**Kick-off memo: robotic total station**

Survey crews want one person to do the work of two. We will build a robotic total station: it stands on a tripod, finds a prism on a pole, follows it without limit of turning, and measures angles and distance along the sight line. Plan for 1,000 a year at a works cost below 6,000 euros.

**Measuring**
- Angles to 2 seconds of arc; both axes turn at 180 deg/s; readings in both telescope faces.
- Distance to a bare wall at 500 m and to a prism at 3,000 m.
- The user can also aim by eye: at least 25x, sharp from 2 m, and straight up when needed.

**Set-up**
- Tripod heads have a flat top and a 5/8-11 UNC screw, and may be 5 degrees out of level. The instrument must be centred over a ground mark.
- The instrument must lift out of its levelling base and fit the others that crews own: three 10 mm holes, 120 degrees apart, on a 64 mm circle.

**Use**
- Screens of at least 5 inches, with keys for gloved hands, usable from either side.
- Six hours on one charge at an average 15 W from a 14.4 V pack (new, at 20 °C). An outside battery must be able to feed it while it turns.
- Rain and dust to IP54, −20 to +50 °C.
- One person carries it: at most 11 kg with battery and levelling base. People snatch it up by its handle; allow 280 N upward there.
- The transport case leaves 280 mm of width, 260 mm of depth and 540 mm of height, antenna fitted.

Processes and suppliers are open.

## Design

**What the brief comes down to**

Two seconds of arc is 9.7 µrad, or 0.3 µm at a radius of 32 mm. Any play in the chain from tripod to crosshair therefore counts. The other load cases are 180 deg/s on both axes and 280 N at the handle.

**1. Turning fast without backlash: direct drive**

A worm gear is cheaper, but 10 µm of backlash at 40 mm radius is 52″. Both axes get frameless ring motors at 1:1.

- Azimuth: about 7.8 kg turns at a gyration radius near 70 mm, so 0.038 kg m². The rated 0.25 N m gives 6.6 rad/s² and reaches 180 deg/s in 0.5 s. The peak is 0.3 N m/A × 2 A = 0.6 N m.
- Elevation: 2.6 kg at about 60 mm is 0.0094 kg m². The rated 0.09 N m reaches full speed in 0.33 s.
- At 3.14 rad/s the azimuth motor generates 0.3 × 3.14 = 0.9 V, far below 14.4 V.

The azimuth magnets stand on the base and the windings turn with the fork, so no motor lead crosses the joint. A cable loop would limit the turning, so flat slip rings carry the outside supply (three 3 A ways a pole) and the telescope's 5 V and data.

**2. Reading 2″: four heads on each disc**

With one read head, 1 µm of eccentricity at 32 mm reads as 6.4″. Four heads a quarter turn apart average it out. The 79 mm glass disc is bonded elastically to a stainless 420 hub, which expands nearly as glass does.

**3. Axes without play**

Azimuth runs on a matched back-to-back pair of 7005 bearings with 75 N preload, clamped on two spacers ground to one length. The 7.8 kg above is 77 N. Such a pair keeps its preload up to about 2.8 × 75 = 210 N. The spindle has a 14 mm bore for the laser plummet's beam.

The elevation bearings stand 100 mm apart. The right one is located. The left one floats against a 120 N wave spring, since a 70 mm wide telescope 20 K warmer than the fork grows 70 × 21.5e-6 × 20 = 0.03 mm.

**4. A telescope that balances**

Two brass weights of 178 g sit 33 mm behind the tilt axis: 2 × 0.178 × 9.81 × 0.033 = 0.115 N m. Left unbalanced, that moment would exceed the motor's rated 0.09 N m.

Rubbing seals lose for the same reason. Two lips on 46 mm, pressed on with 0.05 N/mm at a friction of 0.3, drag with about 0.1 N m. Each trunnion flange runs in a greased gap of 0.2 mm instead.

**5. Distance on the sight line**

A distance meter on top of the telescope would measure a point some 60 mm above the crosshair. The laser therefore leaves through the middle of the objective, by a 5 mm glass rod in a 10 mm sleeve. The sleeve hides (10/45)² = 5% of the 45 mm aperture. A cube divides the returning light among receiver, aiming camera and eye. A graded filter evens out near and far targets and carries the prism for the zero reference.

The eye sees 250/8.3 = 30x. Focusing from infinity to 1.5 m takes about 12 mm of lens travel; the slide has 13 mm. With 0.04 mm of play in its bore, the lens would move the sight line by 0.04 × (250/110 − 1)/250 = 42″, so a 3 N ball plunger holds it to one side.

**6. Standing still on the tripod**

Feet with 0.05 mm of play at 57 mm radius would let the instrument twist by 180″. Each footscrew instead ends in a ball between two radial pins, pressed down with 80 N. Three such vees leave no play and let the parts expand. A slit cone on each bush takes up the thread's play. Travel of ±5 mm corrects 10/(57 × √3) = 5.8 degrees in the worst direction.

Three studs hold the instrument in its tribrach. A ring turned through 18 degrees hooks over their heads, and a 129 N wave spring pulls the seat shut. Friction there holds 0.15 × 129 × 0.045 = 0.87 N m, more than the motor's 0.6 N m peak.

**7. Fitting the case**

The telescope swings at a radius of 108 mm. The tilt axis stands 116 mm over the fork's deck, which leaves 8 mm. Two 6-inch displays lean back 20 degrees. At 45 degrees they would be easier to read from above, but the depth would grow from 231 to about 300 mm.

**8. The fork, and what the cost aim decides**

Milled from solid, the fork needs a block of 155 × 174 × 290 mm, or 21 kg, for an instrument of under 11 kg. It is investment-cast in A356 with 4 mm walls, and only the seats and holes are machined. A die-casting tool with slides on four sides is hard to repay at 1,000 a year.

The handle sits between two 5 mm lugs, held by two M4 wing screws, and comes off for sights straight up. Each screw takes 140 N up to 2.6 mm from its thread, so its 3.1 mm core bends at 140 × 2.6/3.0 = 120 MPa, and tightening adds its pull. The grip bends at about 3 MPa and the lugs, loaded 2.5 mm off their middle, carry about 12 MPa beside their holes. Clamping governs: closing the 0.1 mm gap at each lug bends its root at 1.5 × 72,000 × 0.1 × 5/25² = 86 MPa. The tribrach hangs on the lock with 1.2 kg × 30 m/s² = 36 N, against the spring's 129 N.

**Making**
- Investment castings (A356): fork, fixed base, telescope body, handle. Machining stock on seats only; the fork's bearing-carrier seats are bored in line.
- Mouldings: PC-ABS covers, caps, display cases and jog knobs, glass-filled PA6 footscrew knobs. Shells have 2.2 mm walls, draft and rounded inside corners.
- Turned: spindle and trunnions, hardened and ground; aluminium, brass and stainless small parts.
- Milled: base plate, tribrach body, optical block.
- Laser-cut: flat plates and rings, which need no press tool.
- Pressed EPDM: key mats, port flap, focus grip. Die-cut foam: gaskets, 1 mm squeezed to 0.7 mm.
- Bought: motors, bearings, discs, read heads, slip rings, optics, laser and search modules, computer module, displays, battery.

**Leads**
- Pack, 5 A fuse and main switch feed the servo board at 14.4 V and a 5 V converter.
- Harnesses run down the standards and cross under the deck, clear of the azimuth disc.
- The antenna lead parts at a blind-mate plug when the handle comes off.
- A pressed power key disables both motor drivers.

**Assembly**
1. Base plate with insert, rails, footscrews, spring plate and knobs; then the tribrach body with bushes, level and lock.
2. Azimuth unit: spindle into housing, bearings pressed on by their inner rings, hub, disc, read heads, stator.
3. Tilt sensor, radio, plummet and azimuth unit into the fork from below; then the fixed base, its magnet ring led by a mandrel.
4. Telescope complete, lowered into the fork; trunnions and carriers from both sides; motor, disc and slip ring.
5. Boards, displays, covers, battery, handle.
6. Set the instrument into the tribrach; tune the servos; calibrate in both faces.

For service, taking off the handle and then the side covers opens the standards' boards and the elevation drive. The elevation stator is clamped, so it comes out again.

**Check against the brief**
- Works cost: not costed; quotes must be summed against the 6,000 euros before release. Castings, laser-cut plates and bare encoder parts serve it.
- Mass: met on the estimate, 9.3 to 9.8 kg against 11; to be weighed.
- Case: met, 249 × 231 × 483 mm, or 488 mm high with the feet fully out, within 280 × 260 × 540 mm.
- Levelling: met, 5.8 degrees for the 5 asked.
- Tripod thread and three-hole seat: met; the studs are 9.8 mm.
- Centring over a mark: the beam's path is open; accuracy to be tested.
- Angles of 2″, both distances, and finding and following the prism: to be tested.
- Endless turning and both telescope faces: met by the slip rings and the 8 mm under the telescope.
- 180 deg/s: not shown. The times above leave out drag; that of bearings, brushes and grease must be measured at −20 °C against the rated 0.25 and 0.09 N m.
- 25x and focus from 2 m: met, with 30x and 1.5 m.
- Aiming by eye straight up: missed as it stands. Only 34 mm remain between eyepiece and deck, so it needs an angled eyepiece, which can screw into the same mount.
- Screens on both sides: met, 6 inches. The keys are 6 mm wide at 10 mm spacing or more, and a gloved fingertip of some 20 mm reaches their neighbours. The bottom row must get fewer, wider keys; their use with gloves is then to be tested.
- Six hours: not sure, 14.4 × 6.4/15 = 6.1 h before any shutdown reserve or cell tolerance. The pack should get 3.5 Ah cells: 14.4 × 7.0/15 = 6.7 h. A cold or old pack will fall short; the outside supply covers that.
- Outside battery while turning: met; three 3 A ways a pole carry the fused 5 A.
- IP54 and temperature range: to be tested. The weak spots are the azimuth axis's open labyrinth and the greased gaps, which need fresh grease at service.
- 280 N at the handle: open until the grades are fixed. The lugs need A356 in T6, which yields near 200 MPa, and the wing screws A2-70, with 450 MPa; tightening torque and screw stress are to be worked out together.

Neither axis has a brake. Without power the telescope and fork swing freely. That keeps friction low, but the hazard in carrying stays open: the buyer must say whether free swing is allowed, or a transport lock must be added.

design.py (build123d, millimetres) builds the pieces and their assembly, and ends with product, the parts list, where each made piece names the folder of its shop programs. Its other words: bodies: what moves as one, the first standing still; joins: how the copies of a body hold; joints: a tree, each at 0 in the pose drawn; after: joints that move first; holds_by: the pair that keeps a setting, or hand, or load; stops: copies that meet at the end of a range; couples: gears, screws, belts and cables; cables: drawn only; order: each copy with the way it comes from, and how far; show: about six seconds of the product at work; stands: false if it is held, hung or bolted down; mounted: what a wall, door or bench holds; comes_out: pulls right out; yearly: how many are made in a year; spec: the ratings, loads, sizes and flows of such a product; drives: what moves each axis; tools: tool points with their payload. Part 1 of 5:

FILE: design.py
"""Robotic total station: tribrach, direct-driven azimuth and elevation axes, coaxial telescope, two displays."""

import math
from collections import namedtuple
from functools import cache

from build123d import *


UP, DOWN, RIGHT, LEFT, BACK, FRONT = (0, 0, 1), (0, 0, -1), (1, 0, 0), (-1, 0, 0), (0, 1, 0), (0, -1, 0)
ON_FLOOR = (Align.CENTER, Align.CENTER, Align.MIN)
PITCH = {2: 0.4, 2.5: 0.45, 3: 0.5, 4: 0.7, 5: 0.8, 6: 1}  # ISO metric coarse
CLEARANCE = {2: 2.4, 2.5: 2.9, 3: 3.4, 4: 4.5}
FINE = 0.75  # pitch of the instrument's fine threads
SLIP, TIGHT = 0.04, 0.04  # off a shaft that slides or is bonded; on a shaft that is pressed
SNUG, SOFT_BOND = 0.02, 0.2  # off a pilot that locates an axis; round glass that lies in elastic adhesive
PIN_D, PIN_SEAT_D = 3, 2.97  # ISO 2338 m6, and the reamer for its press fit
DOWEL_PLAY = 0.3  # round a dowel that only clocks a piece, which a spigot centres and screws hold
CLAMP_GAP = 0.4  # a bearing stands out of its seat by this, so that its cover clamps it
CAST_WALL, SHELL_WALL, BOARD_T = 4, 2.2, 1.6
INSIDE_R = SHELL_WALL / 2  # where two moulded walls meet
WELL_D = {2.5: 5.3, 3: 6.4}  # by the screw's size: room round a socket head, after DIN 974
GASKET_T, GASKET_GAP = 1, 0.7  # closed-cell sponge, free and squeezed
SPIGOT_D = {2.5: 4.6, 3: 5.4}  # by the screw's size: it reaches through a gasket, and takes the screw's force
SEAL_W, SEAL_T, SEAL_GAP = 1.7, 1.5, 1  # foam strip: wide, free and squeezed

# Tribrach
FOOT_R, FOOT_ANGLES, LEVEL_TRAVEL = 57, (-25, 95, 215), 5
PLATE_H, PLATE_CORNER_R, PLATE_SIDE_R, PLATE_CORNER_W, PLATE_SOLE = 13, 69, 61, 26, 2
TRIPOD_D, TRIPOD_PITCH = 15.875, 25.4 / 11  # tripod screw 5/8-11 UNC
INSERT_D, INSERT_PITCH, INSERT_FLANGE_D = 24, 1.5, 34
SPRING_T, SPRING_HUB_D, SPRING_ARM_W, SPRING_SCREW_R, SPRING_EYE_D = 2, 56, 24, 35, 11.8
EAR_R, EAR_W, EAR_BEND, EAR_ANGLE, EAR_TIP = 53, 8, 8, 65, 2.2  # the lock's lever swings over the front ear at any tilt
FOOT_Z, FOOT_D, FOOT_SHANK_D, FOOT_SEAT_D, FOOT_THREAD_D, FOOT_TOP = 8, 14, 10, 9, 8, 53.5
BALL_D, RAIL_D, RAIL_L, RAIL_SPAN, RAIL_FLOOR = 8, 4, 12, 8.5, 2.5  # each foot's ball stands between two radial rails
FOOT_SPRING_H, FOOT_ROOM_D, FOOT_ROOM_Z, RAIL_POCKET_R = 3, 14.8, 6.5, 2.5
BALL_SEAT_D, BALL_Z = BALL_D - 0.05, RAIL_FLOOR + RAIL_D / 2 + math.sqrt((BALL_D + RAIL_D) ** 2 - RAIL_SPAN ** 2) / 2
FOOT_KNOB_D, FOOT_KNOB_Z, FOOT_KNOB_H, SLEEVE_D, SLEEVE_BORE, SLEEVE_TOP = 35, 17, 12.5, 17, 14, 40
BODY_Z, SEAT_Z, BODY_R, LOBE_R, CEILING_Z, LOCK_ROOM_R, DISH_R, DISH_DEPTH = 35, 56, 55, 11.5, 47, 45, 41, 3
BUSH_D, BUSH_Z, BUSH_TOP, BUSH_BORE, CAP_D, CAP_TOP = 12, 36, 53, 10, 13, 63.5
CAP_ROOF, CAP_CHAMFER = 1.2, 1.2  # the knob meets the body before the stop screw meets the roof; the chamfer clears the cast bowl
BUSH_THREAD_TOP = FOOT_TOP - LEVEL_TRAVEL  # the stop screw's head lands here
COLLET_D, COLLET_L, COLLET_SLIT, PLAY_THREAD_D, PLAY_NUT_D, PLAY_NUT_TOP = (9.4, 10), 3, (0.8, 6), 11, 13.2, 44
NOTCH_ANGLE, NOTCH_R, NOTCH_Z, BODY_RIB_ANGLE, BODY_RIB_R = -85, 8, 34, -122, 2.5
WINDOW_Z, WINDOW_H, WINDOW_CUTTER_D, WINDOW_AT = 38.5, 3, 20, (63, -17)  # slot in each lobe, for the play nut's tommy bar
VIAL_ANGLE, VIAL_R, VIAL_D, VIAL_H, VIAL_SCREW_R, VIAL_BED = 35, 76, 18, 8, 4.5, 1.2  # circular level, outside the skirt
STUD_R, STUD_D, STUD_NECK_D, STUD_HEAD_Z, STUD_THREAD_D, STUD_RAMP = 32, 10, 6, 40, 4, 0.35
STUD_PLAY = 0.2  # off each stud, so that all three enter any tribrach
RING_D, RING_T, RING_BORE, LOCK_TURN, HANGER_Z = 88, 3, 16.2, 18, 21
LEVER_ANGLE, LEVER_T, LEVER_Z, LEVER_POST, LEVER_SCREW_R, LEVER_ARM_Z, LEVER_REACH = -92, 8, 22, (27, 43), (31, 39), (30.5, 34.5), 66
RING_PLAY, RING_LIFT, LOCK_HUB_D, STOP_R, STOP_ANGLE = 0.2, 0.2, 14, 38, 35  # the locked ring lies under the ceiling, lifted off its hub
WAVE_D, WAVE_BORE, WAVE_H, WAVE_GROOVE_W = 47, 38, 2, 6
RING_Z = CEILING_Z - RING_PLAY - RING_T
WAVE_TOP, WAVE_GROOVE_D = RING_Z + RING_T + WAVE_H, WAVE_D + 0.2

# Fixed base and azimuth axis
BOWL_FOOT_R, BOWL_R, BOWL_FLOOR_Z, BOWL_RIM_Z, BOWL_ROOM_D = 49, 67, 62, 72.5, 90
SOCKET_ANGLE, SOCKET_Z, SOCKET_D, SOCKET_FACE_R = 160, 63.5, 7, 59
SKIRT_Z, SKIRT_BORE, FLANGE_Z, FLANGE_TOP, PILOT_TOP, PILOT_D, FLANGE_D, FLANGE_SCREW_R = 73.5, 128, 80, 85, 91, 100, 124, 57
AZ_MOTOR_Z, AZ_MOTOR_H, AZ_ROTOR_D, AZ_GAP_D, AZ_STATOR_BORE, AZ_LEAD_R = 68, 11, 96, 86, 58, 39
BEARING_BORE, BEARING_D, BEARING_W, BEARING_LIP_D, SHOULDER_D, JOURNAL_D = 25, 47, 12, 43, 29, 25.01  # 6005 and 7005, on a k5 seat
LOWER_BEARING_Z, UPPER_BEARING_Z, HOUSING_Z = 70, 94, 67
BEARING_TOP = UPPER_BEARING_Z + BEARING_W
HOUSING_TOP = BEARING_TOP - CLAMP_GAP
AZ_TRACK_Z, BRUSH_GAP, SPACER_L = 64.4, 0.6, UPPER_BEARING_Z - LOWER_BEARING_Z - BEARING_W
LEAD_ANGLE, LEAD_WAY_R, LEAD_WAY_W, LEAD_WAY_TOP = 135, (28.5, AZ_LEAD_R), 5, 86  # the slip ring's lead passes behind the stator, and over it
SPINDLE_PILOT_D, SPINDLE_FLANGE_D, SPINDLE_FLANGE_TOP, SPINDLE_SCREW_R, SPINDLE_BORE = 20, 44, 66.5, 17.5, 14
HUB_L, HUB_SEAT_D, HUB_SEAT_Z, KEY_W, KEY_L, KEY_ROOT_R = 18, 32, 7, 3, 10, 10.7
NUT_THREAD_D, NUT_D, NUT_H = 20, 32, 6  # lock nut KM4, M20 x 1
RETAINER_D, RETAINER_T, RETAINER_SCREW_R = 68, 3, 29.5
DISC_D, DISC_T, HEAD_R, HEAD_H, ENCODER_D, ENCODER_BORE, PILLAR_R = 79, 3, 32, 4, 98, 36, 44
ENCODER_RISE = HUB_SEAT_Z + DISC_T + 1 + HEAD_H  # from the hub's foot to the board
AZ_PILLAR, SHORT_PILLAR, EL_PILLAR, BRUSH_PILLAR = 30, 8, 18, 35
LASER_D, LASER_L, LASER_LAND, LASER_ROOM_D, LASER_TUBE_D, LASER_LEVER = 8, 20, 2, 9, 13, 15.5  # a laser pivots in a land, and four screws aim its tail
PLUMMET_Z, PLUMMET_FLANGE_D, PLUMMET_FLANGE_T = 120, 44, 2

# Fork, covers and handle
TILT_Z, DECK_Z, FORK_TOP, HANDLE_END_Z, HANDLE_TOP = 267, 151, 333, 427.5, 434
INNER_X, FORK_X, BULGE_R, SHOULDER_Z, SHOULDER_X, CORNER_R = 37.5, 77.5, 58, 319, 54, 10
COVER_X, BULGE_BLEND = FORK_X + GASKET_GAP, 8
WAIST_Z, WAIST_Y, TIP_Y = 115, 48, 16  # half depth of the standards: greatest, and at the handle
CROWN_Z, CROWN_X, TIP_X = 205, 105.5, 92  # half width over the covers: greatest, and at the handle
WEDGE_X, MOUTH_X, LUG_X = 72, 66, 57
PILLAR_X, PILLAR_Y = 60.5, 56  # a pillar behind each corner of the displays feeds the upper lug while the casting freezes
COVER_SCREW_Z, COVER_SCREW_IN, COVER_BOSS_D = (89, 199, 321), 8, 9
COVER_HOLE_D = 3.6  # ISO 273 coarse: the long moulding's shrinkage scatters
SMALL_BOARD_X, SMALL_BOARD_Y, SMALL_BOARD_Z = 47, 28, (163, 206)
MAIN_BOARD_X, MAIN_BOARD_Y, MAIN_BOARD_Z = 72, 36.5, (104, 184)
SENSOR_Z, PLUMMET_SCREW_R, MODULE_Y, MODULE_SCREW_X = 142, 17, 36, 20  # plummet, tilt sensor and radio hang under the deck
HANDLE_LUG_X, HANDLE_LUG_W, HANDLE_LUG_H, HANDLE_SCREW_Z, POST_X, GRIP_Z = 72.5, 14, 31, 358, 62, 409
HANDLE_PLAY, HANDLE_LEAD, HANDLE_LUG_R = 0.1, 1, 3  # each side, between milled faces of lug and handle; the wing screws take it up
HANDLE_SEAT_X = HANDLE_LUG_X - HANDLE_PLAY
HANDLE_POCKET = (HANDLE_LUG_W + 0.6, 2 * HANDLE_LUG_H + 1)  # about the handle's foot
WING_COLLAR_D, COAX_AT, COAX_D = 9, (86, -16), 6  # the handle comes off by two wing screws, and its antenna lead unplugs
LATCH_WINDOW, SILL_W, SILL_RISE = ((347, 14), (392, 8)), 30, 1  # height and half width, below and above
WINDOW_FLOOR_R = 0.8
ANTENNA_X, ANTENNA_Z, ANTENNA_D, ANTENNA_L, ANTENNA_BASE_D, ANTENNA_BASE_H = -74, 428, 9.5, 40, 19, 15
SMA_D, SMA_CORE_D, SMA_PITCH = 6.35, 5.65, 25.4 / 36  # SMA 1/4-36
KNOB_Y, KNOB_Z, KNOB_X, KNOB_D, KNOB_L, KNOB_BAND, KNOB_PAD_X = 23, 221, 106.5, 39, 18, 6, (102, 105.5)
DOOR_Y, DOOR_Z, BADGE_Y, BADGE_Z, FLAP_Z, FLAP_X = 38, (94, 195), 22, (140, 156), (135, 159), (84, 97.4)
BATTERY_X, BATTERY_SIZE, BATTERY_Z, CONTACT_Z, BATTERY_KEY_Y = 59, (39.5, 68, 80), 142, 113, 20  # eight 18650 cells, lying along y
BATTERY_FACE, BATTERY_FOOT = BATTERY_X + BATTERY_SIZE[0], BATTERY_Z - BATTERY_SIZE[2] / 2
LATCH_AT, LATCH_W, LATCH_L, LATCH_T, LATCH_PIN_D, LATCH_TURN = (17.5, 187.3), 9, 13, 1.5, 4, 90
HOOK_W, HOOK_T, HOOK_L, HOOK_BARB, HOOK_RAMPS, HOOK_SLOT = 20, 1.8, 15, 0.7, (50, 90), 3  # the lower hook lets go, the upper one is square
DOOR_T, DOOR_LIP, NAIL_NOTCH = 2.05, (12, 2), (16, 5, 4.5)
PORT_Y, PORT_AT, PORT_SIZE, PORT_L, TETHER_AT, TETHER_D, TETHER_L = 44.6, (90.5, 144), (5, 10.6), 7.4, (88, 155), 2.5, 2.15  # USB-C, under the flap
BADGE_DEPTH = 0.9

# Elevation axis, from the middle outward
TRUNNION_PILOT_D, TRUNNION_FLANGE_D, TRUNNION_FLANGE_T, TRUNNION_SCREW_R, TRUNNION_BORE = 22, 46, 6, 18.5, 10
CARRIER_NOSE_X, BEARING_X, PAD_X, CARRIER_SPIGOT_D, CARRIER_D, CARRIER_T = 38, 44, 48, 54, 100, 5
GAP_SEAL_D, GAP_SEAL_L, GREASE_GROOVE = TRUNNION_FLANGE_D + 0.4, 3.5, (48, 1.5)  # a greased gap round each flange seals without touching
HUB_X = BEARING_X + BEARING_W
CARRIER_END_X, SHIM_T = HUB_X - CLAMP_GAP, 1  # the right bearing is clamped on a shim; a wave spring behind the left one preloads both
FLANGE_SEAL_D, FLANGE_GROOVE, CARRIER_SEAL_X = 42, (1.5, 0.75), 45.5  # O-rings of 1 mm cord, under each flange and round each carrier
EL_STATOR_X, EL_STATOR_D, EL_STATOR_L, EL_GAP_D, CUP_D = 62, 70, 13, 43, 80
CUP_END_X, STATOR_SCREW_R, STATOR_RING_T = EL_STATOR_X + EL_STATOR_L - CLAMP_GAP, 37.5, 1.5
TRUNNION_END_X = HUB_X + HUB_L + NUT_H + 0.5
BRUSH_X, BRUSH_PLATE_T, BRUSH_SCREW_R = PAD_X + CARRIER_T + BRUSH_PILLAR, 2, 16
TRACK_T, TRACK_SCREW_R = 2.5, 7.2

# Display, in its own frame: x across, y up the slope, z out of the screen
DISPLAY_FOOT, DISPLAY_LEAN = (0, -98, 52), 20
DISPLAY_W, DISPLAY_H, DISPLAY_R, CASE_T, BEZEL_T, CASE_LIP = 148, 108, 6, 16, 3, 0.8
SCREEN_W, SCREEN_H, SCREEN_AT = 123, 91, (-2.5, 58)
KEY_SIZE = 6
KEYS = [(-52 + 10 * k, 6.5) for k in range(9)] + [(47, 6.5)] + [(66, 18 + 19.5 * k) for k in range(4)]
CASE_SCREWS = [(x, y) for x in (-62, 62) for y in (41, 96)]
KEY_BOARD_Z, KEY_POSTS = 9, [(-55, 17), (0, 17), (55, 17), (55, 52), (55, 84), (-55, 84)]
SIDE_SCREW_Y, SIDE_SCREW_Z, BEZEL_LUG_X = (28, 93), 9.5, (66, 71.3)
PANEL_Z, PANEL_TAPE_T, PANEL_PADS = CASE_T - 3, 0.8, [(x, y) for x in (-36, 36) for y in (36, 80)]  # foam lets the glass float, and backs it

# Telescope, about the tilt axis
TUBE_X, TUBE_Z, TUBE_FRONT, TUBE_REAR, TUBE_R, RIB_X, RIB_Y = 35, 36.5, -79, 52, 4, 25, 24
FRONT_WALL, REAR_WALL, TUBE_WALL, BED_Z = 15, 8, 3.5, -30
UPPER_CAP_Z, LOWER_CAP_Z, CAP_LEAN, CAP_SCREW_X, CAP_SCREW_Y = 80, -84, 7, 29.5, (-73.5, -42, 46.5)
SCALLOP_Z, SCALLOP_R = -47, 4.5
SEARCH_W, SEARCH_H, SEARCH_Z, SEARCH_GLASS_Y = 60, 28, 58, -71.5
BEZEL_D, BEZEL_L, CELL_D, CELL_L, OBJECTIVE_D, OBJECTIVE_T, APERTURE = 68, 8, 56, FRONT_WALL, 52, 10, 45
CELL_THREAD, CELL_SEAL_Z, BAFFLE_END, BAFFLE_BORE, BAFFLE_WALL = (3, 6.5), -2.3, 44.5, 28, 1.2
CELL_SCREW_Y, CELL_GROOVE_D, CELL_GROOVE_W, CELL_DOWEL_R, SMALL_PIN_D, SMALL_PIN_SEAT_D = 12.5, 54.8, 3.2, 31.3, 2, 1.98
LASER_Y, LASER_Z, LASER_SEAT_D, ROD_SIZE, ROD_SLEEVE = -55, BED_Z - 0.5, 11, 5, (10, 7.2, 10)
FILTER_AT, FILTER_MOTOR_D, FILTER_D, REFERENCE_SIZE, REFERENCE_Z = (10.5, -49), 10, 28, 3, BED_Z + 3
BLOCK_X, BLOCK_Y, BLOCK_TOP, CUBE, CUBE_Y, RECEIVER_D = 20, (-34, 8), 17, 25, -17, 20
IMAGE_Z, CAMERA_FLANGE_D, CAMERA_FLANGE_T, CAMERA_NECK_D, CAMERA_THREAD_D = 60.5, 44, 2.5, 14, 12  # the objective's focus, by way of the cube
CAMERA_THREAD, CAMERA_BORES = (IMAGE_Z - 7.5, IMAGE_Z - 3.5), ((19, 33), (11, 47), (9, IMAGE_Z - 3.5))
FOCUS_THREAD_D, FOCUS_TUBE_D, FOCUS_BORE, FOCUS_END, FOCUS_PIN_Y, FOCUS_TRAVEL = 24, 26, 18, 70, 24, 6.5
FOCUS_NUT_D, FOCUS_PITCH, FOCUS_SLEEVE_D, FOCUS_SEAL_Y, FOCUS_RING_D, FOCUS_GRIP_D = 32, 2, 38, 48, 46, 54
FOCUS_SEAL_BORE, SLIDE_FLAT_X, TURNING_SQUEEZE = 38.3, 8.3, 0.1  # the greased O-rings of focus ring and eyepiece are squeezed by a tenth only
MOUNT_THREAD_D, MOUNT_THREAD_END, MOUNT_BORE, MOUNT_END, SMALL_LENS_D = 20, 71.3, 16.8, 76, 14
PRISM_SEAT_D, PRISM_Y, RETICLE_Y, RETICLE_CELL_D, RETICLE_CELL_Y = MOUNT_THREAD_D - FINE, (37.8, 55.8), 58.5, 17.6, (56.3, 61.3)
RETICLE_SCREW_L = 3  # the screws stay under the focus ring's journal wherever the reticle is set
EYEPIECE_THREAD_D, EYEPIECE_THREAD, EYEPIECE_SEAL_Y, EYEPIECE_END, DIOPTRE_TRAVEL = 16, (65.6, 70.4), 74, 82, 0.5
EYE_LENS_D, EYE_LENS_Y, EYE_LENS_L, EYEPIECE_RIM_D = 12, 66.4, 13, 24
DECK_T, DECK_SCREWS = 3, [(x, y) for x in (-28.5, 28.5) for y in (-20, 20)]
AIMING_POSTS = [(x, y) for x in (-20, 20) for y in (-31, 12)]
DISTANCE_POSTS = [(x, y) for x in (-23, 23) for y in (-33, 12)]
WEIGHT_SIZE, WEIGHT_Y, WEIGHT_SCREW_X = (42, 20, 25), 33, 15
SEARCH_SCREWS, SIGHT_SCREW_Y = [(-22, -58), (22, -58)], (-12, 12)
BLOCK_SCREWS, BLOCK_DOWELS = [(-14, -28), (14, -28), (0, 2)], [(-14, -5), (14, -5)]
DOWEL_SLOT, DOWEL_SLOT_DEPTH = (PIN_D + 1.2, PIN_D + SNUG), 5.5  # the first dowel locates the optical block; the second, in a slot, only clocks it

FRONT_DISPLAY = Pos(DISPLAY_FOOT) * Rot(90 - DISPLAY_LEAN, 0, 0)
HALF_TURNS = [Rot(0, 0, 0), Rot(0, 0, 180)]  # right and left, or front and rear
DISPLAYS = [turn * FRONT_DISPLAY for turn in HALF_TURNS]


def polar(r, angle):
    return r * math.cos(math.radians(angle)), r * math.sin(math.radians(angle))


def circle_of(r, count, start=0):
    return [polar(r, start + 360 * k / count) for k in range(count)]


def half_depth(z):
    return WAIST_Y - (WAIST_Y - TIP_Y) * ((z - WAIST_Z) / (HANDLE_END_Z - WAIST_Z)) ** 2


def half_width(z):
    return CROWN_X - (CROWN_X - TIP_X) * ((z - CROWN_Z) / (HANDLE_END_Z - CROWN_Z)) ** 2


FEET = [polar(FOOT_R, a) for a in FOOT_ANGLES]
WINDOWS = [tuple(Vector(WINDOW_AT).rotate(Axis.Z, a))[:2] for a in FOOT_ANGLES]
STUDS = [polar(STUD_R, a) for a in FOOT_ANGLES]
CAMERA_SCREWS = circle_of(19, 2, 51)
VIAL_AT, VIAL_Z = polar(VIAL_R, VIAL_ANGLE), SEAT_Z - VIAL_H
VIAL_SCREWS = [(VIAL_AT[0] + x, VIAL_AT[1] + y) for x, y in circle_of(VIAL_SCREW_R, 3, VIAL_ANGLE)]
COVER_SCREWS = [(side * round(half_depth(z) - COVER_SCREW_IN, 1), z) for z in COVER_SCREW_Z for side in (-1, 1)]

# Holes. kind: drill, ream or bore; pitch: tapped; blind: it ends in the drill's point; seat: counterbore (d, depth); sink: countersink's d
Bore = namedtuple("Bore", "at way d depth kind pitch blind seat sink", defaults=("drill", 0, False, None, 0))


def tapped(at, way, d, depth, blind=False, pitch=None):
    return Bore(tuple(at), tuple(way), d, depth, "drill", pitch or PITCH[d], blind)


def clear(at, way, d, depth, seat=None, sink=0):
    return Bore(tuple(at), tuple(way), CLEARANCE[d], depth, seat=seat, sink=sink)


def radial_screws(d, z, screw, bore, start=0):
    """Four tapped holes through the wall of a tube about Z."""
    return [tapped((*polar(d / 2, a), z), (*polar(-1, a), 0), screw, (d - bore) / 2 + 0.2) for a in range(start, start + 360, 90)]


def on_display(place, x, y, z):
    return tuple((place * Pos(x, y, z)).position), tuple(-Plane(place).z_dir)


PLATE_SPRING_HOLES = [tapped((*p, PLATE_H), DOWN, 4, 7.5, True) for p in circle_of(SPRING_SCREW_R, 3, FOOT_ANGLES[0])]
PLATE_HOLES = [tapped((0, 0, PLATE_H), DOWN, INSERT_D, PLATE_H, pitch=INSERT_PITCH), *PLATE_SPRING_HOLES]
INSERT_HOLES = [Bore((*p, PLATE_H + 2), DOWN, 3, 2) for p in circle_of(14.2, 2)]  # for a pin spanner, as are the next
LOCK_HUB_HOLES = [Bore((*p, HANGER_Z), UP, 3, 4, blind=True) for p in circle_of(7.5, 2)]
STUD_HOLES = [Bore((STUD_D / 2, 0, CEILING_Z + 4), LEFT, 2.5, STUD_D)]  # for a tommy bar
FOOT_STOP_HOLE = tapped((0, 0, FOOT_TOP), DOWN, 5, 7.5, True)
PLAY_NUT_HOLES = [Bore((*polar(PLAY_NUT_D / 2, a), WINDOW_Z + WINDOW_H / 2), (*polar(-1, a), 0), 1.5, 2) for a in range(0, 360, 60)]
VIAL_HOLES = [tapped((*p, VIAL_Z), UP, 2, 4) for p in VIAL_SCREWS]
TRIBRACH_HOLES = [*[Bore((*p, CEILING_Z), UP, BUSH_D, SEAT_Z - CEILING_Z, "ream") for p in FEET],
                  *[Bore((*p, CEILING_Z), UP, STUD_D, SEAT_Z - DISH_DEPTH - CEILING_Z, "ream") for p in STUDS],
                  Bore((*polar(STOP_R, STOP_ANGLE), CEILING_Z), UP, PIN_SEAT_D, SEAT_Z - DISH_DEPTH - CEILING_Z, "ream"),
                  tapped((0, 0, CEILING_Z), UP, LOCK_HUB_D, SEAT_Z - DISH_DEPTH - CEILING_Z, pitch=1),
                  *[clear((*p, BODY_Z), UP, 2, VIAL_Z - VIAL_BED - BODY_Z) for p in VIAL_SCREWS]]
RING_HOLES = [clear((*polar(r, LEVER_ANGLE), RING_T), DOWN, 3, RING_T, sink=6.8) for r in LEVER_SCREW_R]
LEVER_HOLES = [tapped((r, RING_Z, LEVER_T / 2), FRONT, 3, 8, True) for r in LEVER_SCREW_R]
BOWL_HOLES = [*[tapped((*p, SEAT_Z), UP, STUD_THREAD_D, BOWL_FLOOR_Z - SEAT_Z) for p in STUDS],
              *[clear((*p, SEAT_Z), UP, 4, BOWL_FLOOR_Z - SEAT_Z) for p in circle_of(SPINDLE_SCREW_R, 4, 45)],
              Bore((0, 0, BOWL_FLOOR_Z), DOWN, SPINDLE_PILOT_D, BOWL_FLOOR_Z - SEAT_Z, "ream"),
              Bore((SPINDLE_SCREW_R, 0, BOWL_FLOOR_Z), DOWN, PIN_D + DOWEL_PLAY, BOWL_FLOOR_Z - SEAT_Z)]
SOCKET_HOLES = [tapped((*polar(SOCKET_FACE_R, SOCKET_ANGLE), SOCKET_Z), (*polar(-1, SOCKET_ANGLE), 0), SOCKET_D, SOCKET_FACE_R - BOWL_ROOM_D / 2 + 0.5,
                       pitch=0.5)]
SPINDLE_FLANGE_HOLES = [tapped((*p, BOWL_FLOOR_Z), UP, 4, SPINDLE_FLANGE_TOP - BOWL_FLOOR_Z) for p in circle_of(SPINDLE_SCREW_R, 4, 45)]
SPINDLE_HOLES = [*SPINDLE_FLANGE_HOLES, Bore((SPINDLE_SCREW_R, 0, BOWL_FLOOR_Z), UP, PIN_SEAT_D, SPINDLE_FLANGE_TOP - BOWL_FLOOR_Z, "ream")]
PLUMMET_AIM_HOLES = radial_screws(LASER_TUBE_D, PLUMMET_Z + LASER_LEVER, 2, LASER_ROOM_D, 45)
PLUMMET_FLANGE_HOLES = [clear((*p, SENSOR_Z), DOWN, 3, PLUMMET_FLANGE_T) for p in circle_of(PLUMMET_SCREW_R, 3, 90)]
HOUSING_RETAINER_HOLES = [tapped((*p, HOUSING_TOP), DOWN, 3, 7, True) for p in circle_of(RETAINER_SCREW_R, 4)]
HOUSING_HOLES = [*[clear((*p, FLANGE_TOP), DOWN, 4, FLANGE_TOP - FLANGE_Z) for p in circle_of(FLANGE_SCREW_R, 6, 30)],
                 *[tapped((*p, PILOT_TOP), DOWN, 3, 7, True) for p in circle_of(PILLAR_R, 4)],
                 *HOUSING_RETAINER_HOLES,
                 *[Bore((*polar(AZ_LEAD_R, a), PILOT_TOP), DOWN, 8, PILOT_TOP - FLANGE_Z) for a in (45, LEAD_ANGLE)]]
TRUNNION_HOLES = [clear((*p, TUBE_X + TRUNNION_FLANGE_T), DOWN, 3, TRUNNION_FLANGE_T, (6, 3.2)) for p in circle_of(TRUNNION_SCREW_R, 4, 45)]
TRUNNION_END_HOLES = [tapped((*p, TRUNNION_END_X), DOWN, 2, 4.5, True) for p in circle_of(TRACK_SCREW_R, 2, 90)]
CARRIER_CUP_HOLES = [tapped((*p, CARRIER_END_X), DOWN, 3, CARRIER_END_X - PAD_X) for p in circle_of(RETAINER_SCREW_R, 4)]
CARRIER_HOLES = [*[clear((*p, PAD_X + CARRIER_T), DOWN, 4, CARRIER_T) for p in circle_of(PILLAR_R, 4, 45)],
                 *[tapped((*p, PAD_X + CARRIER_T), DOWN, 3, CARRIER_T) for p in circle_of(PILLAR_R, 4)],
                 *CARRIER_CUP_HOLES]
CUP_HOLES = [clear((*p, CARRIER_END_X), UP, 3, CLAMP_GAP + RETAINER_T) for p in circle_of(RETAINER_SCREW_R, 4)]
CUP_RIM_HOLES = [tapped((*p, CUP_END_X), DOWN, 2.5, 7, True) for p in circle_of(STATOR_SCREW_R, 4, 45)]
WEIGHT_HOLES = [tapped((x, 0, 0), UP, 3, 8, True) for x in (-WEIGHT_SCREW_X, WEIGHT_SCREW_X)]

FORK_FLANGE_HOLES = [tapped((*p, FLANGE_TOP), UP, 4, PILOT_TOP + 1 - FLANGE_TOP) for p in circle_of(FLANGE_SCREW_R, 6, 30)]
FORK_PLUMMET_HOLES = [tapped(h.at, UP, 3, 5, True) for h in PLUMMET_FLANGE_HOLES]
FORK_MODULE_HOLES = [tapped((x, y, SENSOR_Z), UP, 3, 5, True) for y in (-MODULE_Y, MODULE_Y) for x in (-MODULE_SCREW_X, MODULE_SCREW_X)]
FORK_COVER_HOLES = [tapped((s * FORK_X, y, z), (-s, 0, 0), 3, 7, True) for s in (1, -1) for y, z in COVER_SCREWS]
FORK_CARRIER_HOLES = [tapped((s * PAD_X, y, TILT_Z + z), (-s, 0, 0), 4, 6, True) for s in (1, -1) for y, z in circle_of(PILLAR_R, 4, 45)]
FORK_BOARD_HOLES = [tapped((s * SMALL_BOARD_X, y, z), (-s, 0, 0), 3, 5.5, True) for s in (1, -1) for y in (-SMALL_BOARD_Y,
        SMALL_BOARD_Y) for z in SMALL_BOARD_Z]
FORK_MAIN_HOLES = [tapped((MAIN_BOARD_X, y, z), LEFT, 3, 6, True) for y in (-MAIN_BOARD_Y, MAIN_BOARD_Y) for z in MAIN_BOARD_Z]
FORK_HANDLE_HOLES = [clear((s * FORK_X, 0, HANDLE_SCREW_Z), (-s, 0, 0), 4, FORK_X - HANDLE_LUG_X) for s in (1, -1)]
FORK_DISPLAY_HOLES = [tapped(*on_display(place, *p, -GASKET_GAP), 3, 6, True) for place in DISPLAYS for p in CASE_SCREWS]
FORK_SEATS = [Bore((s * PAD_X, 0, TILT_Z), (-s, 0, 0), CARRIER_SPIGOT_D, PAD_X - INNER_X, "bore") for s in (1, -1)]
FORK_HOLES = (FORK_FLANGE_HOLES + FORK_PLUMMET_HOLES + FORK_MODULE_HOLES + FORK_COVER_HOLES + FORK_CARRIER_HOLES + FORK_BOARD_HOLES
              + FORK_MAIN_HOLES + FORK_HANDLE_HOLES + FORK_DISPLAY_HOLES + FORK_SEATS)

END_CAP_SCREWS = [(-9.5, 351), (9.5, 351)]
COVER_COAX_HOLES, END_CAP_COAX_HOLES = ([Bore((*COAX_AT, FORK_TOP), way, COAX_D, 3)] for way in (DOWN, UP))
HANDLE_FOOT_HOLES = [tapped((s * HANDLE_SEAT_X, 0, HANDLE_SCREW_Z), (-s, 0, 0), 4, 6.5, True) for s in (1, -1)]
HANDLE_CAP_HOLES = [tapped((s * COVER_X, y, z), (-s, 0, 0), 3, 7, True) for s in (1, -1) for y, z in END_CAP_SCREWS]
HANDLE_HOLES = HANDLE_FOOT_HOLES + HANDLE_CAP_HOLES + [tapped((ANTENNA_X, 0, ANTENNA_Z), DOWN, 6, 8, pitch=FINE)]

CASE_SIDE_HOLES = [clear((s * (DISPLAY_W / 2 - 0.3), y, SIDE_SCREW_Z), (-s, 0, 0), 2, 2.6, sink=4.5) for s in (1, -1) for y in SIDE_SCREW_Y]
BEZEL_HOLES = [tapped((s * BEZEL_LUG_X[1], y, SIDE_SCREW_Z), (-s, 0, 0), 2, BEZEL_LUG_X[1] - BEZEL_LUG_X[0]) for s in (1, -1) for y in SIDE_SCREW_Y]

UPPER_CAP_SCREWS = [(x, y) for x in (-CAP_SCREW_X, CAP_SCREW_X) for y in CAP_SCREW_Y[1:]]
LOWER_CAP_SCREWS = [(x, y) for x in (-CAP_SCREW_X, CAP_SCREW_X) for y in CAP_SCREW_Y[::2]]
FLOOR_Z, BED_T = -TUBE_Z + CAST_WALL, BED_Z + TUBE_Z
TUBE_TRUNNION_HOLES = [tapped((s * TUBE_X, y, z), (-s, 0, 0), 3, TUBE_X - RIB_X) for s in (1, -1) for y, z in circle_of(TRUNNION_SCREW_R, 4, 45)]
TUBE_LEAD_HOLES = [Bore((0, 16, -TUBE_Z), UP, 7, CAST_WALL), Bore((0, CUBE_Y, -TUBE_Z), UP, 7, BED_T)]
TUBE_CELL_HOLES = [tapped((0, TUBE_FRONT + CELL_SCREW_Y, TUBE_Z), DOWN, 3, TUBE_Z - CELL_D / 2 + 0.5)]
TUBE_DOWEL_HOLE = Bore((0, TUBE_FRONT, CELL_DOWEL_R), BACK, SMALL_PIN_SEAT_D, 4, "ream", blind=True)
TUBE_HOLES = [*TUBE_TRUNNION_HOLES, *TUBE_CELL_HOLES,
              *[Bore((s * TUBE_X, 0, 0), (-s, 0, 0), TRUNNION_PILOT_D, TUBE_X - RIB_X, "bore") for s in (1, -1)],
              Bore((0, TUBE_FRONT, 0), BACK, CELL_D, FRONT_WALL, "bore"),
              Bore((0, TUBE_REAR, 0), FRONT, FOCUS_SEAL_BORE, REAR_WALL, "bore"),
              *[tapped((*p, TUBE_Z), DOWN, 2.5, 6, True) for p in UPPER_CAP_SCREWS + DECK_SCREWS],
              *[tapped((*p, -TUBE_Z), UP, 2.5, 6.5, True) for p in LOWER_CAP_SCREWS],
              *[tapped((*p, -TUBE_Z), UP, 3, CAST_WALL) for p in DISTANCE_POSTS],
              *[clear((*p, -TUBE_Z), UP, 3, BED_T) for p in BLOCK_SCREWS],
              *[clear((x, WEIGHT_Y, -TUBE_Z), UP, 3, CAST_WALL) for x in (-WEIGHT_SCREW_X, WEIGHT_SCREW_X)],
              *[Bore((*p, -TUBE_Z), UP, PIN_SEAT_D, BED_T, "ream") for p in BLOCK_DOWELS],
              Bore((0, LASER_Y, -TUBE_Z), UP, LASER_SEAT_D, BED_T, "ream"), Bore((*FILTER_AT, -TUBE_Z), UP, FILTER_MOTOR_D, BED_T, "ream"),
              *TUBE_LEAD_HOLES]
BLOCK_FOOT_HOLES = [tapped((*p, BED_Z), UP, 3, 7, True) for p in BLOCK_SCREWS]
BLOCK_HOLES = [Bore((0, BLOCK_Y[0], 0), BACK, BAFFLE_BORE, CUBE_Y - CUBE / 2 - BLOCK_Y[0]),
               tapped((0, BLOCK_Y[1], 0), FRONT, FOCUS_THREAD_D, BLOCK_Y[1] - CUBE_Y - CUBE / 2, pitch=1),
               Bore((0, CUBE_Y, BED_Z), UP, RECEIVER_D, -CUBE / 2 - BED_Z, "ream"),
               *BLOCK_FOOT_HOLES,
               Bore((*BLOCK_DOWELS[0], BED_Z), UP, PIN_D, 6, "ream", blind=True),
               *[tapped((x, CUBE_Y + y, BLOCK_TOP), DOWN, 2.5, 4.5, True) for x, y in CAMERA_SCREWS]]
REFERENCE_HOLE = Bore((0, BLOCK_Y[0], REFERENCE_Z), BACK, REFERENCE_SIZE, CUBE_Y - RECEIVER_D / 2 - BLOCK_Y[0])
CAMERA_TUBE_HOLES = [clear((*p, BLOCK_TOP), UP, 2.5, CAMERA_FLANGE_T) for p in CAMERA_SCREWS]
LASER_AIM_HOLES = radial_screws(LASER_TUBE_D, LASER_LEVER, 2, LASER_ROOM_D)
RETICLE_HOLES = radial_screws(FOCUS_TUBE_D, sum(RETICLE_CELL_Y) / 2, 2.5, PRISM_SEAT_D)
CELL_HOLES = [Bore((0, -APERTURE / 2, TUBE_FRONT - LASER_Y), BACK, 5, 8),  # for the laser's beam
              Bore((0, CELL_DOWEL_R, 0), UP, SMALL_PIN_D + DOWEL_PLAY, 3, blind=True)]
DECK_HOLES = [*[tapped((*p, DECK_T), DOWN, 3, DECK_T) for p in AIMING_POSTS], *[clear((*p, DECK_T), DOWN, 2.5, DECK_T) for p in DECK_SCREWS]]
FOCUS_NUT_HOLES = [Bore((FOCUS_NUT_D / 2, 0, FOCUS_PIN_Y), LEFT, PIN_D, 4, "ream")]
FOCUS_SLIDE_HOLES = [Bore((SLIDE_FLAT_X, 0, FOCUS_PIN_Y), LEFT, PIN_SEAT_D, 3, "ream"),
                     Bore((-FOCUS_BORE / 2, 0, FOCUS_PIN_Y), RIGHT, SMALL_PIN_SEAT_D, 3.5, "ream")]


# Features that many pieces share

def pilot_depth(h):
    """Depth of the full diameter that the drill leaves under a blind hole."""
    return h.depth + (2.2 * h.pitch if h.pitch else 1 if h.kind == "ream" else 0)


def hole_solid(h):
    r, lead = h.d / 2, {"drill": 0, "ream": 0.3, "bore": 0.5}[h.kind]
    mouth = ([(h.seat[0] / 2, 0), (h.seat[0] / 2, h.seat[1]), (r, h.seat[1])] if h.seat else [(h.sink / 2, 0), (r, h.sink / 2 - r)] if h.sink
             else [(r + lead, 0), (r, lead)] if lead else [(r, 0)])
    core = r - (h.pitch / 2 if h.pitch else 0.1 if h.kind == "ream" else 0)
    end = [(r, h.depth), (core, h.depth), (core, pilot_depth(h)), (0, pilot_depth(h) + 0.6 * core)] if h.blind else [(r, h.depth + 0.3), (0, h.depth + 0.3)]
    outline = Wire.make_polygon([(x, 0, z) for x, z in dict.fromkeys([(0, -0.4), (mouth[0][0], -0.4), *mouth, *end])])
    return Plane(h.at, z_dir=h.way) * Solid.revolve(Face(outline), 360, Axis.Z)


def drill(holes):
    add([hole_solid(h) for h in holes], mode=Mode.SUBTRACT)


def turn(start, outside, bore=(), edge=0.3):
    """A turned body about Z from start: steps (diameter, up to z) outside and in the bore. Every outer corner is chamfered."""
    def stair(steps):
        levels = [start, *(z for _, z in steps)]
        return [(d / 2, z) for (d, _), low, high in zip(steps, levels, levels[1:]) for z in (low, high)]
    corners, points = [Vector(p) for p in stair(outside) + stair(bore or [(0, outside[-1][1])])[::-1]], []
    for a, b, c in zip(corners[-1:] + corners, corners, corners[1:] + corners):
        size = min(edge, 0.45 * (b - a).length, 0.45 * (c - b).length)
        outer = b.X > 0 and (b - a).cross(c - b).Z > 0 and size >= 0.15
        points += [b + (a - b).normalized() * size, b + (c - b).normalized() * size] if outer else [b]
    spin([(p.X, p.Y) for p in points])


def seal_groove(d, z):
    """Steps of a shaft in a bore d, through the groove of an O-ring of 1 mm cord, which is squeezed by a fifth."""
    return [(d - SNUG, z - 0.75), (d - 1.6, z + 0.75)]


def spin(points, mode=Mode.ADD):
    with BuildSketch(Plane.XZ) as half:
        Polygon(*points, align=None)
    revolve(half.sketch, Axis.Z, mode=mode)


def block(x, y, z, mode=Mode.ADD):
    """A box between two values of each of x, y and z."""
    with Locations([tuple(min(pair) for pair in (x, y, z))]):
        Box(*(abs(b - a) for a, b in (x, y, z)), align=Align.MIN, mode=mode)


def posts(plane, spots, d, height, draft=0, mode=Mode.ADD):
    """Round bosses or pins that rise from a plane, narrowing by their draft."""
    tip = d / 2 - height * math.tan(math.radians(draft))
    shape = Solid.make_cone(d / 2, tip, height) if draft else Solid.make_cylinder(d / 2, height)
    add([plane * Pos(*p) * shape for p in spots], mode=mode)


def spigots(plane, spots, screw, hole=None):
    """Rings round the screws' holes, which reach from a cover's rim down through its gasket."""
    posts(plane.offset(-GASKET_GAP), spots, SPIGOT_D[screw], GASKET_GAP, -2)
    posts(plane.offset(-GASKET_GAP), spots, hole or CLEARANCE[screw], GASKET_GAP, mode=Mode.SUBTRACT)


def groove(plane, d, width, depth):
    """A ring groove about a mean diameter, from a plane along its normal."""
    add(plane * (Solid.make_cylinder((d + width) / 2, depth) - Solid.make_cylinder((d - width) / 2, depth)), mode=Mode.SUBTRACT)


def level(z, flip=False):
    """A plane at height z that keeps x and y; flipped, what rises from it goes down (and y is mirrored)."""
    return Plane((0, 0, z), x_dir=RIGHT, z_dir=DOWN if flip else UP)


def across(x):
    """A plane at x whose own axes are y and z."""
    return Plane.YZ.offset(x)


def rounded_box(plane, at, size, radius, height, draft=0):
    """A prism with round corners that rises from a plane, narrowing by its draft."""
    less = abs(height) * math.tan(math.radians(draft))
    with BuildPart() as prism:
        for rise, k in ((0, 0), (height, less)):
            with BuildSketch(plane.offset(rise)), Locations([at]):
                RectangleRounded(size[0] - 2 * k, size[1] - 2 * k, max(radius - k, 0.3))
        loft(ruled=True)
    return prism.part


def ribbed(d, height, ribs, depth, draft=0.7):
    """A grip with upright ribs, drafted upward from z = 0."""
    with BuildPart() as grip:
        for z in (0, height):
            r = d / 2 - z * math.tan(math.radians(draft))
            with BuildSketch(level(z)):
                Polygon(*[polar(r - low * depth, (k + part) * 360 / ribs) for k in range(ribs) for part, low in ((0, 0), (0.5, 0), (0.75, 1))], align=None)
        loft(ruled=True)
    return grip.part


# Tribrach

def plate_outline(inset=0):
    """A triangle with bulging sides and blunt corners."""
    with BuildSketch() as outline:
        with BuildLine():
            for a in FOOT_ANGLES:
                ends = [Vector(PLATE_CORNER_R - inset, s * PLATE_CORNER_W / 2).rotate(Axis.Z, b) for s, b in ((-1, a), (1, a), (-1, a + 120))]
                Line(ends[0], ends[1])
                ThreePointArc(ends[1], polar(PLATE_SIDE_R - inset, a + 60), ends[2])
        make_face()
        fillet(outline.vertices(), 8)
    return outline.sketch


RAIL_POCKET = (RAIL_L + 2 * RAIL_POCKET_R, RAIL_SPAN + RAIL_D)


def make_base_plate():
    with BuildPart() as plate:
        extrude(Pos(0, 0, PLATE_SOLE) * plate_outline(), PLATE_H - PLATE_SOLE, dir=UP)
        chamfer(plate.edges().group_by(Axis.Z)[-1], 0.8)
        extrude(plate_outline(2), PLATE_SOLE, dir=UP)
        with BuildSketch(level(RAIL_FLOOR)), PolarLocations(FOOT_R, 3, FOOT_ANGLES[0]):
            RectangleRounded(*RAIL_POCKET, RAIL_POCKET_R)
        extrude(amount=PLATE_H, mode=Mode.SUBTRACT)
        posts(level(FOOT_ROOM_Z), FEET, FOOT_ROOM_D, PLATE_H, mode=Mode.SUBTRACT)
        drill(PLATE_HOLES)
    return plate.part


def tribrach_outline():
    with BuildSketch() as outline:
        Circle(BODY_R)
        for angle, reach, r in [*((a, FOOT_R, LOBE_R) for a in FOOT_ANGLES), (VIAL_ANGLE, VIAL_R, VIAL_D / 2 + 2.5)]:
            with Locations([polar(reach / 2, angle)]):
                SlotCenterToCenter(reach, 2 * r, rotation=angle)
        with Locations([polar(BODY_R - 1, BODY_RIB_ANGLE)]):
            Circle(BODY_RIB_R)
        offset(amount=6.5)
        offset(amount=-6.5)
    return outline.sketch


def make_tribrach_body():
    with BuildPart() as body:
        extrude(Pos(0, 0, BODY_Z) * tribrach_outline(), SEAT_Z - BODY_Z, dir=UP)
        chamfer(body.edges().group_by(Axis.Z)[-1] + body.edges().group_by(Axis.Z)[0], 0.5)
        posts(level(BODY_Z), [(0, 0)], 2 * LOCK_ROOM_R, CEILING_Z - BODY_Z, mode=Mode.SUBTRACT)
        posts(level(BODY_Z), FEET, SLEEVE_D + 1, CEILING_Z - BODY_Z, mode=Mode.SUBTRACT)
        posts(level(SEAT_Z - DISH_DEPTH), [(0, 0)], 2 * DISH_R, DISH_DEPTH, mode=Mode.SUBTRACT)
        posts(level(VIAL_Z - VIAL_BED), [VIAL_AT], VIAL_D + 0.4, VIAL_H + VIAL_BED, mode=Mode.SUBTRACT)
        posts(Plane((*polar(LOCK_ROOM_R - 5, NOTCH_ANGLE), NOTCH_Z), z_dir=(*polar(1, NOTCH_ANGLE), 0)), [(0, 0)], 2 * NOTCH_R, 20, mode=Mode.SUBTRACT)
        posts(level(WINDOW_Z), WINDOWS, WINDOW_CUTTER_D, WINDOW_H, mode=Mode.SUBTRACT)
        groove(level(CEILING_Z), WAVE_GROOVE_D - WAVE_GROOVE_W, WAVE_GROOVE_W, WAVE_TOP - CEILING_Z)
        drill(TRIBRACH_HOLES)
    return body.part


def make_footscrew_knob():
    r, top = FOOT_KNOB_D / 2, FOOT_KNOB_H
    with BuildPart() as knob:
        add(ribbed(FOOT_KNOB_D, top, 32, 0.8))
        spin([(r - 3, top), (r + 1, top), (r + 1, top - 2.5)], Mode.SUBTRACT)
        spin([(7.1, 0), (r - 3, 0), (r - 3.3, top - 2.8), (7.4, top - 2.8)], Mode.SUBTRACT)
        sleeve = SLEEVE_TOP - FOOT_KNOB_Z
        spin([(SLEEVE_BORE / 2 - 0.1, top), (SLEEVE_D / 2 + 0.1, top), (SLEEVE_D / 2 - 0.05, sleeve), (SLEEVE_BORE / 2 + 0.05, sleeve)])
        spin([(0, 0), (FOOT_SEAT_D / 2 + 0.2, 0), (FOOT_SEAT_D / 2 + 0.1, 5), (FOOT_SEAT_D / 2, 5.5), (FOOT_SEAT_D / 2, top), (0, top)], Mode.SUBTRACT)
    return knob.part


# Fixed base

@cache
def bowl_casting(stock=0):
    rim, room = BOWL_R, BOWL_ROOM_D / 2
    with BuildPart() as bowl:
        with BuildSketch(Plane.XZ):
            with BuildLine():
                Polyline((rim, BOWL_RIM_Z - 2.5), (rim, BOWL_RIM_Z), (0, BOWL_RIM_Z), (0, SEAT_Z - stock), (BOWL_FOOT_R, SEAT_Z - stock),
                         (BOWL_FOOT_R + 0.5, 62))
                ThreePointArc((BOWL_FOOT_R + 0.5, 62), (54, 67), (rim, BOWL_RIM_Z - 2.5))
            make_face()
        revolve(axis=Axis.Z)
        for r, w, z in ((58.5, 20, SEAT_Z + 0.6), (rim - 0.5, 30, BOWL_RIM_Z - 2)):  # boss of the socket
            with BuildSketch(level(z)), Locations([polar(r - 10, SOCKET_ANGLE)]):
                RectangleRounded(20, w, 7, rotation=SOCKET_ANGLE)
        loft(ruled=True)
        for outer, inner, top in ((SKIRT_BORE / 2 - 0.5, FLANGE_D / 2 - 0.5, SKIRT_Z + 3.5),
                                  (AZ_ROTOR_D / 2 + 3.5, room, AZ_MOTOR_Z + AZ_MOTOR_H)):  # labyrinth, and wall of the magnet ring
            spin([(inner, BOWL_RIM_Z), (outer, BOWL_RIM_Z), (outer, top), (inner, top)])
        seat = AZ_ROTOR_D / 2 - stock
        spin([(0, BOWL_FLOOR_Z + stock), (room - stock, BOWL_FLOOR_Z + stock), (room - stock, AZ_MOTOR_Z + stock), (seat, AZ_MOTOR_Z + stock), (seat, FLANGE_Z),
              (0, FLANGE_Z)], Mode.SUBTRACT)
    return bowl.part

def make_fixed_base():
    socket = SOCKET_HOLES[0]
    with BuildPart() as base:
        add(bowl_casting())
        posts(Plane(socket.at, z_dir=-Vector(socket.way)), [(0, 0)], 12, 10, mode=Mode.SUBTRACT)
        drill(BOWL_HOLES + SOCKET_HOLES + [Bore((0, 0, AZ_MOTOR_Z + AZ_MOTOR_H), DOWN, AZ_ROTOR_D, 1, "bore")])
    return base.part


# Fork

def side_view(low, high, inset=0, bulge=True):
    """The outline of a standard seen along the tilt axis, in y and z."""
    heights = [low + (high - low) * k / 6 for k in range(7)]
    with BuildSketch() as view:
        with BuildLine():
            rear = Spline([(half_depth(z) - inset, z) for z in heights])
            front = Spline([(inset - half_depth(z), z) for z in heights])
            Line(front @ 0, rear @ 0)
            Line(front @ 1, rear @ 1)
        make_face()
        if bulge:
            with Locations([(0, low)]):
                RectangleRounded(2 * (WAIST_Y + 1 - inset), 400, CORNER_R - inset, align=(Align.CENTER, Align.MIN), mode=Mode.INTERSECT)
            with Locations([(0, TILT_Z)]):
                Circle(BULGE_R - inset)
            fillet([v for v in view.vertices() if 10 < abs(v.Y - TILT_Z) < BULGE_R - inset], BULGE_BLEND + inset)
    return view.sketch


def prism_y(points, radii=(), reach=150):
    """A prism along y through points (x, z); radii: (corner's number, radius)."""
    with BuildPart() as prism:
        with BuildSketch(Plane.XZ) as view:
            Polygon(*points, align=None)
            for k, r in radii:
                fillet(view.vertices().sort_by_distance(points[k])[0], r)
        extrude(amount=reach, both=True)
    return prism.part


def both_sides(half):
    return half + [(-x, z) for x, z in half[::-1]]


def fork_gap(grow=0):
    """The room for the telescope between the standards."""
    x, bend = INNER_X + grow, SHOULDER_Z - 0.5 * grow
    slope = (FORK_TOP - SHOULDER_Z) / (SHOULDER_X - INNER_X)
    return prism_y(both_sides([(x, DECK_Z - grow), (x, bend), (x + 24, bend + 24 * slope)]), [(0, 4 + grow), (1, 5), (4, 5), (5, 4 + grow)])


@cache
def wedges():
    """What carries the two displays."""
    with BuildPart() as mounts:
        block((-WEDGE_X, WEDGE_X), (-100, 100), (FLANGE_Z, DECK_Z))
        fillet(mounts.edges().filter_by(Axis.Y), 4)
        for place in DISPLAYS:
            split(bisect_by=Plane(place).offset(-GASKET_GAP), keep=Keep.BOTTOM)
    return mounts.part


@cache
def fork_skin(stock=0):
    with BuildPart() as skin:
        extrude(Plane.YZ * side_view(FLANGE_Z, FORK_TOP), FORK_X + stock, both=True)
        add(fork_gap(), mode=Mode.SUBTRACT)
        fillet([e for e in skin.edges() if e.geom_type != GeomType.LINE and abs(abs(e.center().X) - INNER_X) < 0.01], 2.5)
        add(wedges())
        posts(level(SKIRT_Z), [(0, 0)], 2 * BOWL_R, FLANGE_Z - SKIRT_Z + 1)
        for s in (1, -1):  # lugs of the handle
            add(rounded_box(across(s * (HANDLE_LUG_X - stock)), (0, FORK_TOP + HANDLE_LUG_H / 2 - 2), (HANDLE_LUG_W, HANDLE_LUG_H + 4), HANDLE_LUG_R,
                            s * (FORK_X + 2 * stock - HANDLE_LUG_X)))
    return skin.part


@cache
def standard_room():
    """The hollow of the right standard."""
    with BuildPart() as room:
        extrude(across(INNER_X + CAST_WALL) * side_view(FLANGE_Z + CAST_WALL, FORK_TOP - CAST_WALL, CAST_WALL), 45, dir=RIGHT)
        add(fork_gap(CAST_WALL), mode=Mode.SUBTRACT)
    return room.part


@cache
def fork_casting(stock=0):
    floor, roof, wall = FLANGE_Z + CAST_WALL, DECK_Z - CAST_WALL, INNER_X + CAST_WALL
    mouth = both_sides([(LUG_X, floor), (LUG_X, floor + 11), (MOUTH_X, floor + 11), (MOUTH_X, roof - 12), (LUG_X, roof - 12), (LUG_X, roof)])
    with BuildPart() as passage:
        add(prism_y(mouth, [(k, 2.5) for k in (1, 2, 3, 4, 7, 8, 9, 10)]))
        with BuildSketch(level(floor)), Locations([(s * (PILLAR_X + WEDGE_X) / 2, 0) for s in (1, -1)]):
            RectangleRounded(WEDGE_X - PILLAR_X, 2 * PILLAR_Y, 2.5)
        extrude(amount=roof - floor, mode=Mode.SUBTRACT)
    bosses = []
    with BuildPart() as fork:
        add(fork_skin(stock))
        add([place * standard_room() for place in HALF_TURNS], mode=Mode.SUBTRACT)
        add(passage.part, mode=Mode.SUBTRACT)
        posts(level(floor - 1), [(0, 0)], SKIRT_BORE + 6, PILOT_TOP + 2 - floor)
        for s in (1, -1):
            ribs = [(y, z, FORK_X) for y, z in COVER_SCREWS] + [(h.at[1], h.at[2], MAIN_BOARD_X) for h in FORK_MAIN_HOLES if s > 0]
            for y, z, face in ribs:  # screw bosses along the walls
                root, rim, side = LUG_X if z < roof else wall - 1, half_depth(z) - 2.5, math.copysign(1, y)
                with BuildPart(mode=Mode.PRIVATE) as boss:
                    posts(across(min(s * root, s * (face + stock))), [(y, z)], COVER_BOSS_D - 1, face + stock - root)
                    web = ((y - 3 * side, side * rim), (floor - 1, z + 2)) if z < floor + COVER_BOSS_D else ((y, side * rim), (z - 3, z + 3))
                    block((s * root, s * (face + stock if face == FORK_X else face - 1.5)), *web)
                    if z > SHOULDER_Z:
                        add(fork_gap(1), mode=Mode.SUBTRACT)
                bosses.append(boss.part)
            for spots, d, face in (([(0, TILT_Z)], CARRIER_SPIGOT_D + 10, PAD_X), ([h.at[1:] for h in FORK_CARRIER_HOLES[:4]], 10, PAD_X),
                                   ([h.at[1:] for h in FORK_BOARD_HOLES[:4]], 8, SMALL_BOARD_X)):
                posts(across(min(s * (wall - 1), s * (face + stock))), spots, d, face + stock - wall + 1)
        add(bosses)
        posts(level(SENSOR_Z - stock), [h.at[:2] for h in FORK_PLUMMET_HOLES + FORK_MODULE_HOLES], 8, roof + 1 - SENSOR_Z + stock)
        posts(across(-PAD_X - 2), [(0, TILT_Z)], CARRIER_SPIGOT_D - 2 * stock, 2 * PAD_X + 4, mode=Mode.SUBTRACT)
        spin([(0, SKIRT_Z), (SKIRT_BORE / 2, SKIRT_Z), (SKIRT_BORE / 2, FLANGE_TOP - stock), (PILOT_D / 2 - stock, FLANGE_TOP - stock),
              (PILOT_D / 2 - stock, PILOT_TOP + 2), (0, PILOT_TOP + 2)], Mode.SUBTRACT)
    return fork.part


def make_fork():
    with BuildPart() as fork:
        add(fork_casting())
        drill(FORK_HOLES)
    return fork.part


# Side covers, each drawn on the right with x outward

def cover_section(z, inset, start):
    """Level outline of a cover: nearly square sides, a bevel at each edge and a crowned face."""
    d, w = half_depth(z), half_width(z)
    half = [(start, d - inset + (COVER_X - start) * 0.08), (w - 7 - 0.4 * inset, d - 1.5 - inset), (w - 1.5 - inset, d - 9 - 0.4 * inset)]
    with BuildSketch(level(z)) as outline:
        with BuildLine():
            Polyline(*[(x, -y) for x, y in half[::-1]], *half)
            ThreePointArc(half[-1], (w - inset, 0), (half[-1][0], -half[-1][1]))
        make_face()
        fillet(outline.vertices().filter_by_position(Axis.X, start + 1, 200), max(4 - inset, 1.5))
    return outline.sketch


@cache
def cover_loft(low, high, inset=0):
    with BuildPart() as skin:
        loft([cover_section(low + (high - low) * k / 4, inset, BATTERY_X - 5) for k in range(5)])
    return skin.part


@cache
def cover_skin(inset=0):
    """The cover's body, or with an inset the room inside it, which runs past the rim."""
    start = COVER_X - (2 if inset else 0)
    with BuildPart() as limits:
        for x, side, end in ((start, 0, 0), (CROWN_X + 2, 2.2, 0.6)):
            with BuildSketch(across(x)) as view:
                with Locations([(0, FLANGE_Z + inset + end)]):
                    Rectangle(2 * (WAIST_Y + 1 - inset - side), FORK_TOP - FLANGE_Z - 2 * (inset + end), align=(Align.CENTER, Align.MIN))
                fillet(view.vertices().group_by(Axis.Y)[0], CORNER_R - inset)
        loft(ruled=True)
    with BuildPart() as skin:
        add(cover_loft(FLANGE_Z - 3, FORK_TOP + 3, inset))
        add(limits.part, mode=Mode.INTERSECT)
        with BuildSketch(Plane((0, 0, TILT_Z), RIGHT, BACK)) as bulge:
            r = BULGE_R - inset
            Polygon((start, 0), (start, r), (85 - 0.5 * inset, r - 0.8), (91 - inset, r - 11), (93.5 - inset, r - 24), (93.5 - inset, 0), align=None)
            fillet(bulge.vertices().sort_by_distance((85, r))[0], 3.5 - inset)
        revolve(axis=Axis((0, 0, TILT_Z), RIGHT))
        fillet([e for e in skin.edges(Select.NEW) if e.center().X > start + 1], INSIDE_R + inset)
    return skin.part


def cover_room():
    """The room inside a cover, rounded where its end walls meet its face."""
    with BuildPart() as room:
        add(cover_skin(SHELL_WALL))
        for end in (min, max):
            wall = end(room.faces(), key=lambda f: f.center().Z)
            fillet([e for e in wall.edges() if e.center().X > TIP_X], INSIDE_R)
    return room.part


def screw_wells():
    posts(across(COVER_X + 3), COVER_SCREWS, WELL_D[3], 26, -0.5, Mode.SUBTRACT)


@cache
def side_cover(knob_y):
    with BuildPart() as bosses:
        posts(across(COVER_X), COVER_SCREWS, COVER_BOSS_D, 26, -0.5)
        posts(across(KNOB_PAD_X[0]), [(knob_y, KNOB_Z)], 22, 4, -3)
        add(cover_skin(SHELL_WALL / 2), mode=Mode.INTERSECT)
    with BuildPart() as cover:
        add(cover_skin())
        add(cover_room(), mode=Mode.SUBTRACT)
        add(bosses.part)
        posts(across(KNOB_PAD_X[1] - 2), [(knob_y, KNOB_Z)], 16, 2, 3)
        screw_wells()
        posts(across(COVER_X), COVER_SCREWS, COVER_HOLE_D, 3, mode=Mode.SUBTRACT)
        spigots(across(COVER_X), COVER_SCREWS, 3, COVER_HOLE_D)
        posts(across(KNOB_PAD_X[0]), [(knob_y, KNOB_Z)], 7.2, 5, -0.6, Mode.SUBTRACT)
        for y, length in ((-13, 18), (0, 3), (13, 18)):  # mark of the tilt axis, to measure the instrument's height to
            add(rounded_box(across(half_width(TILT_Z) - (1 if y else 0.5)), (y, TILT_Z), (length, 1.4), 0.6, 2, -2), mode=Mode.SUBTRACT)
    return cover.part


def make_right_cover():
    with BuildPart() as cover:
        add(side_cover(KNOB_Y))
    return cover.part
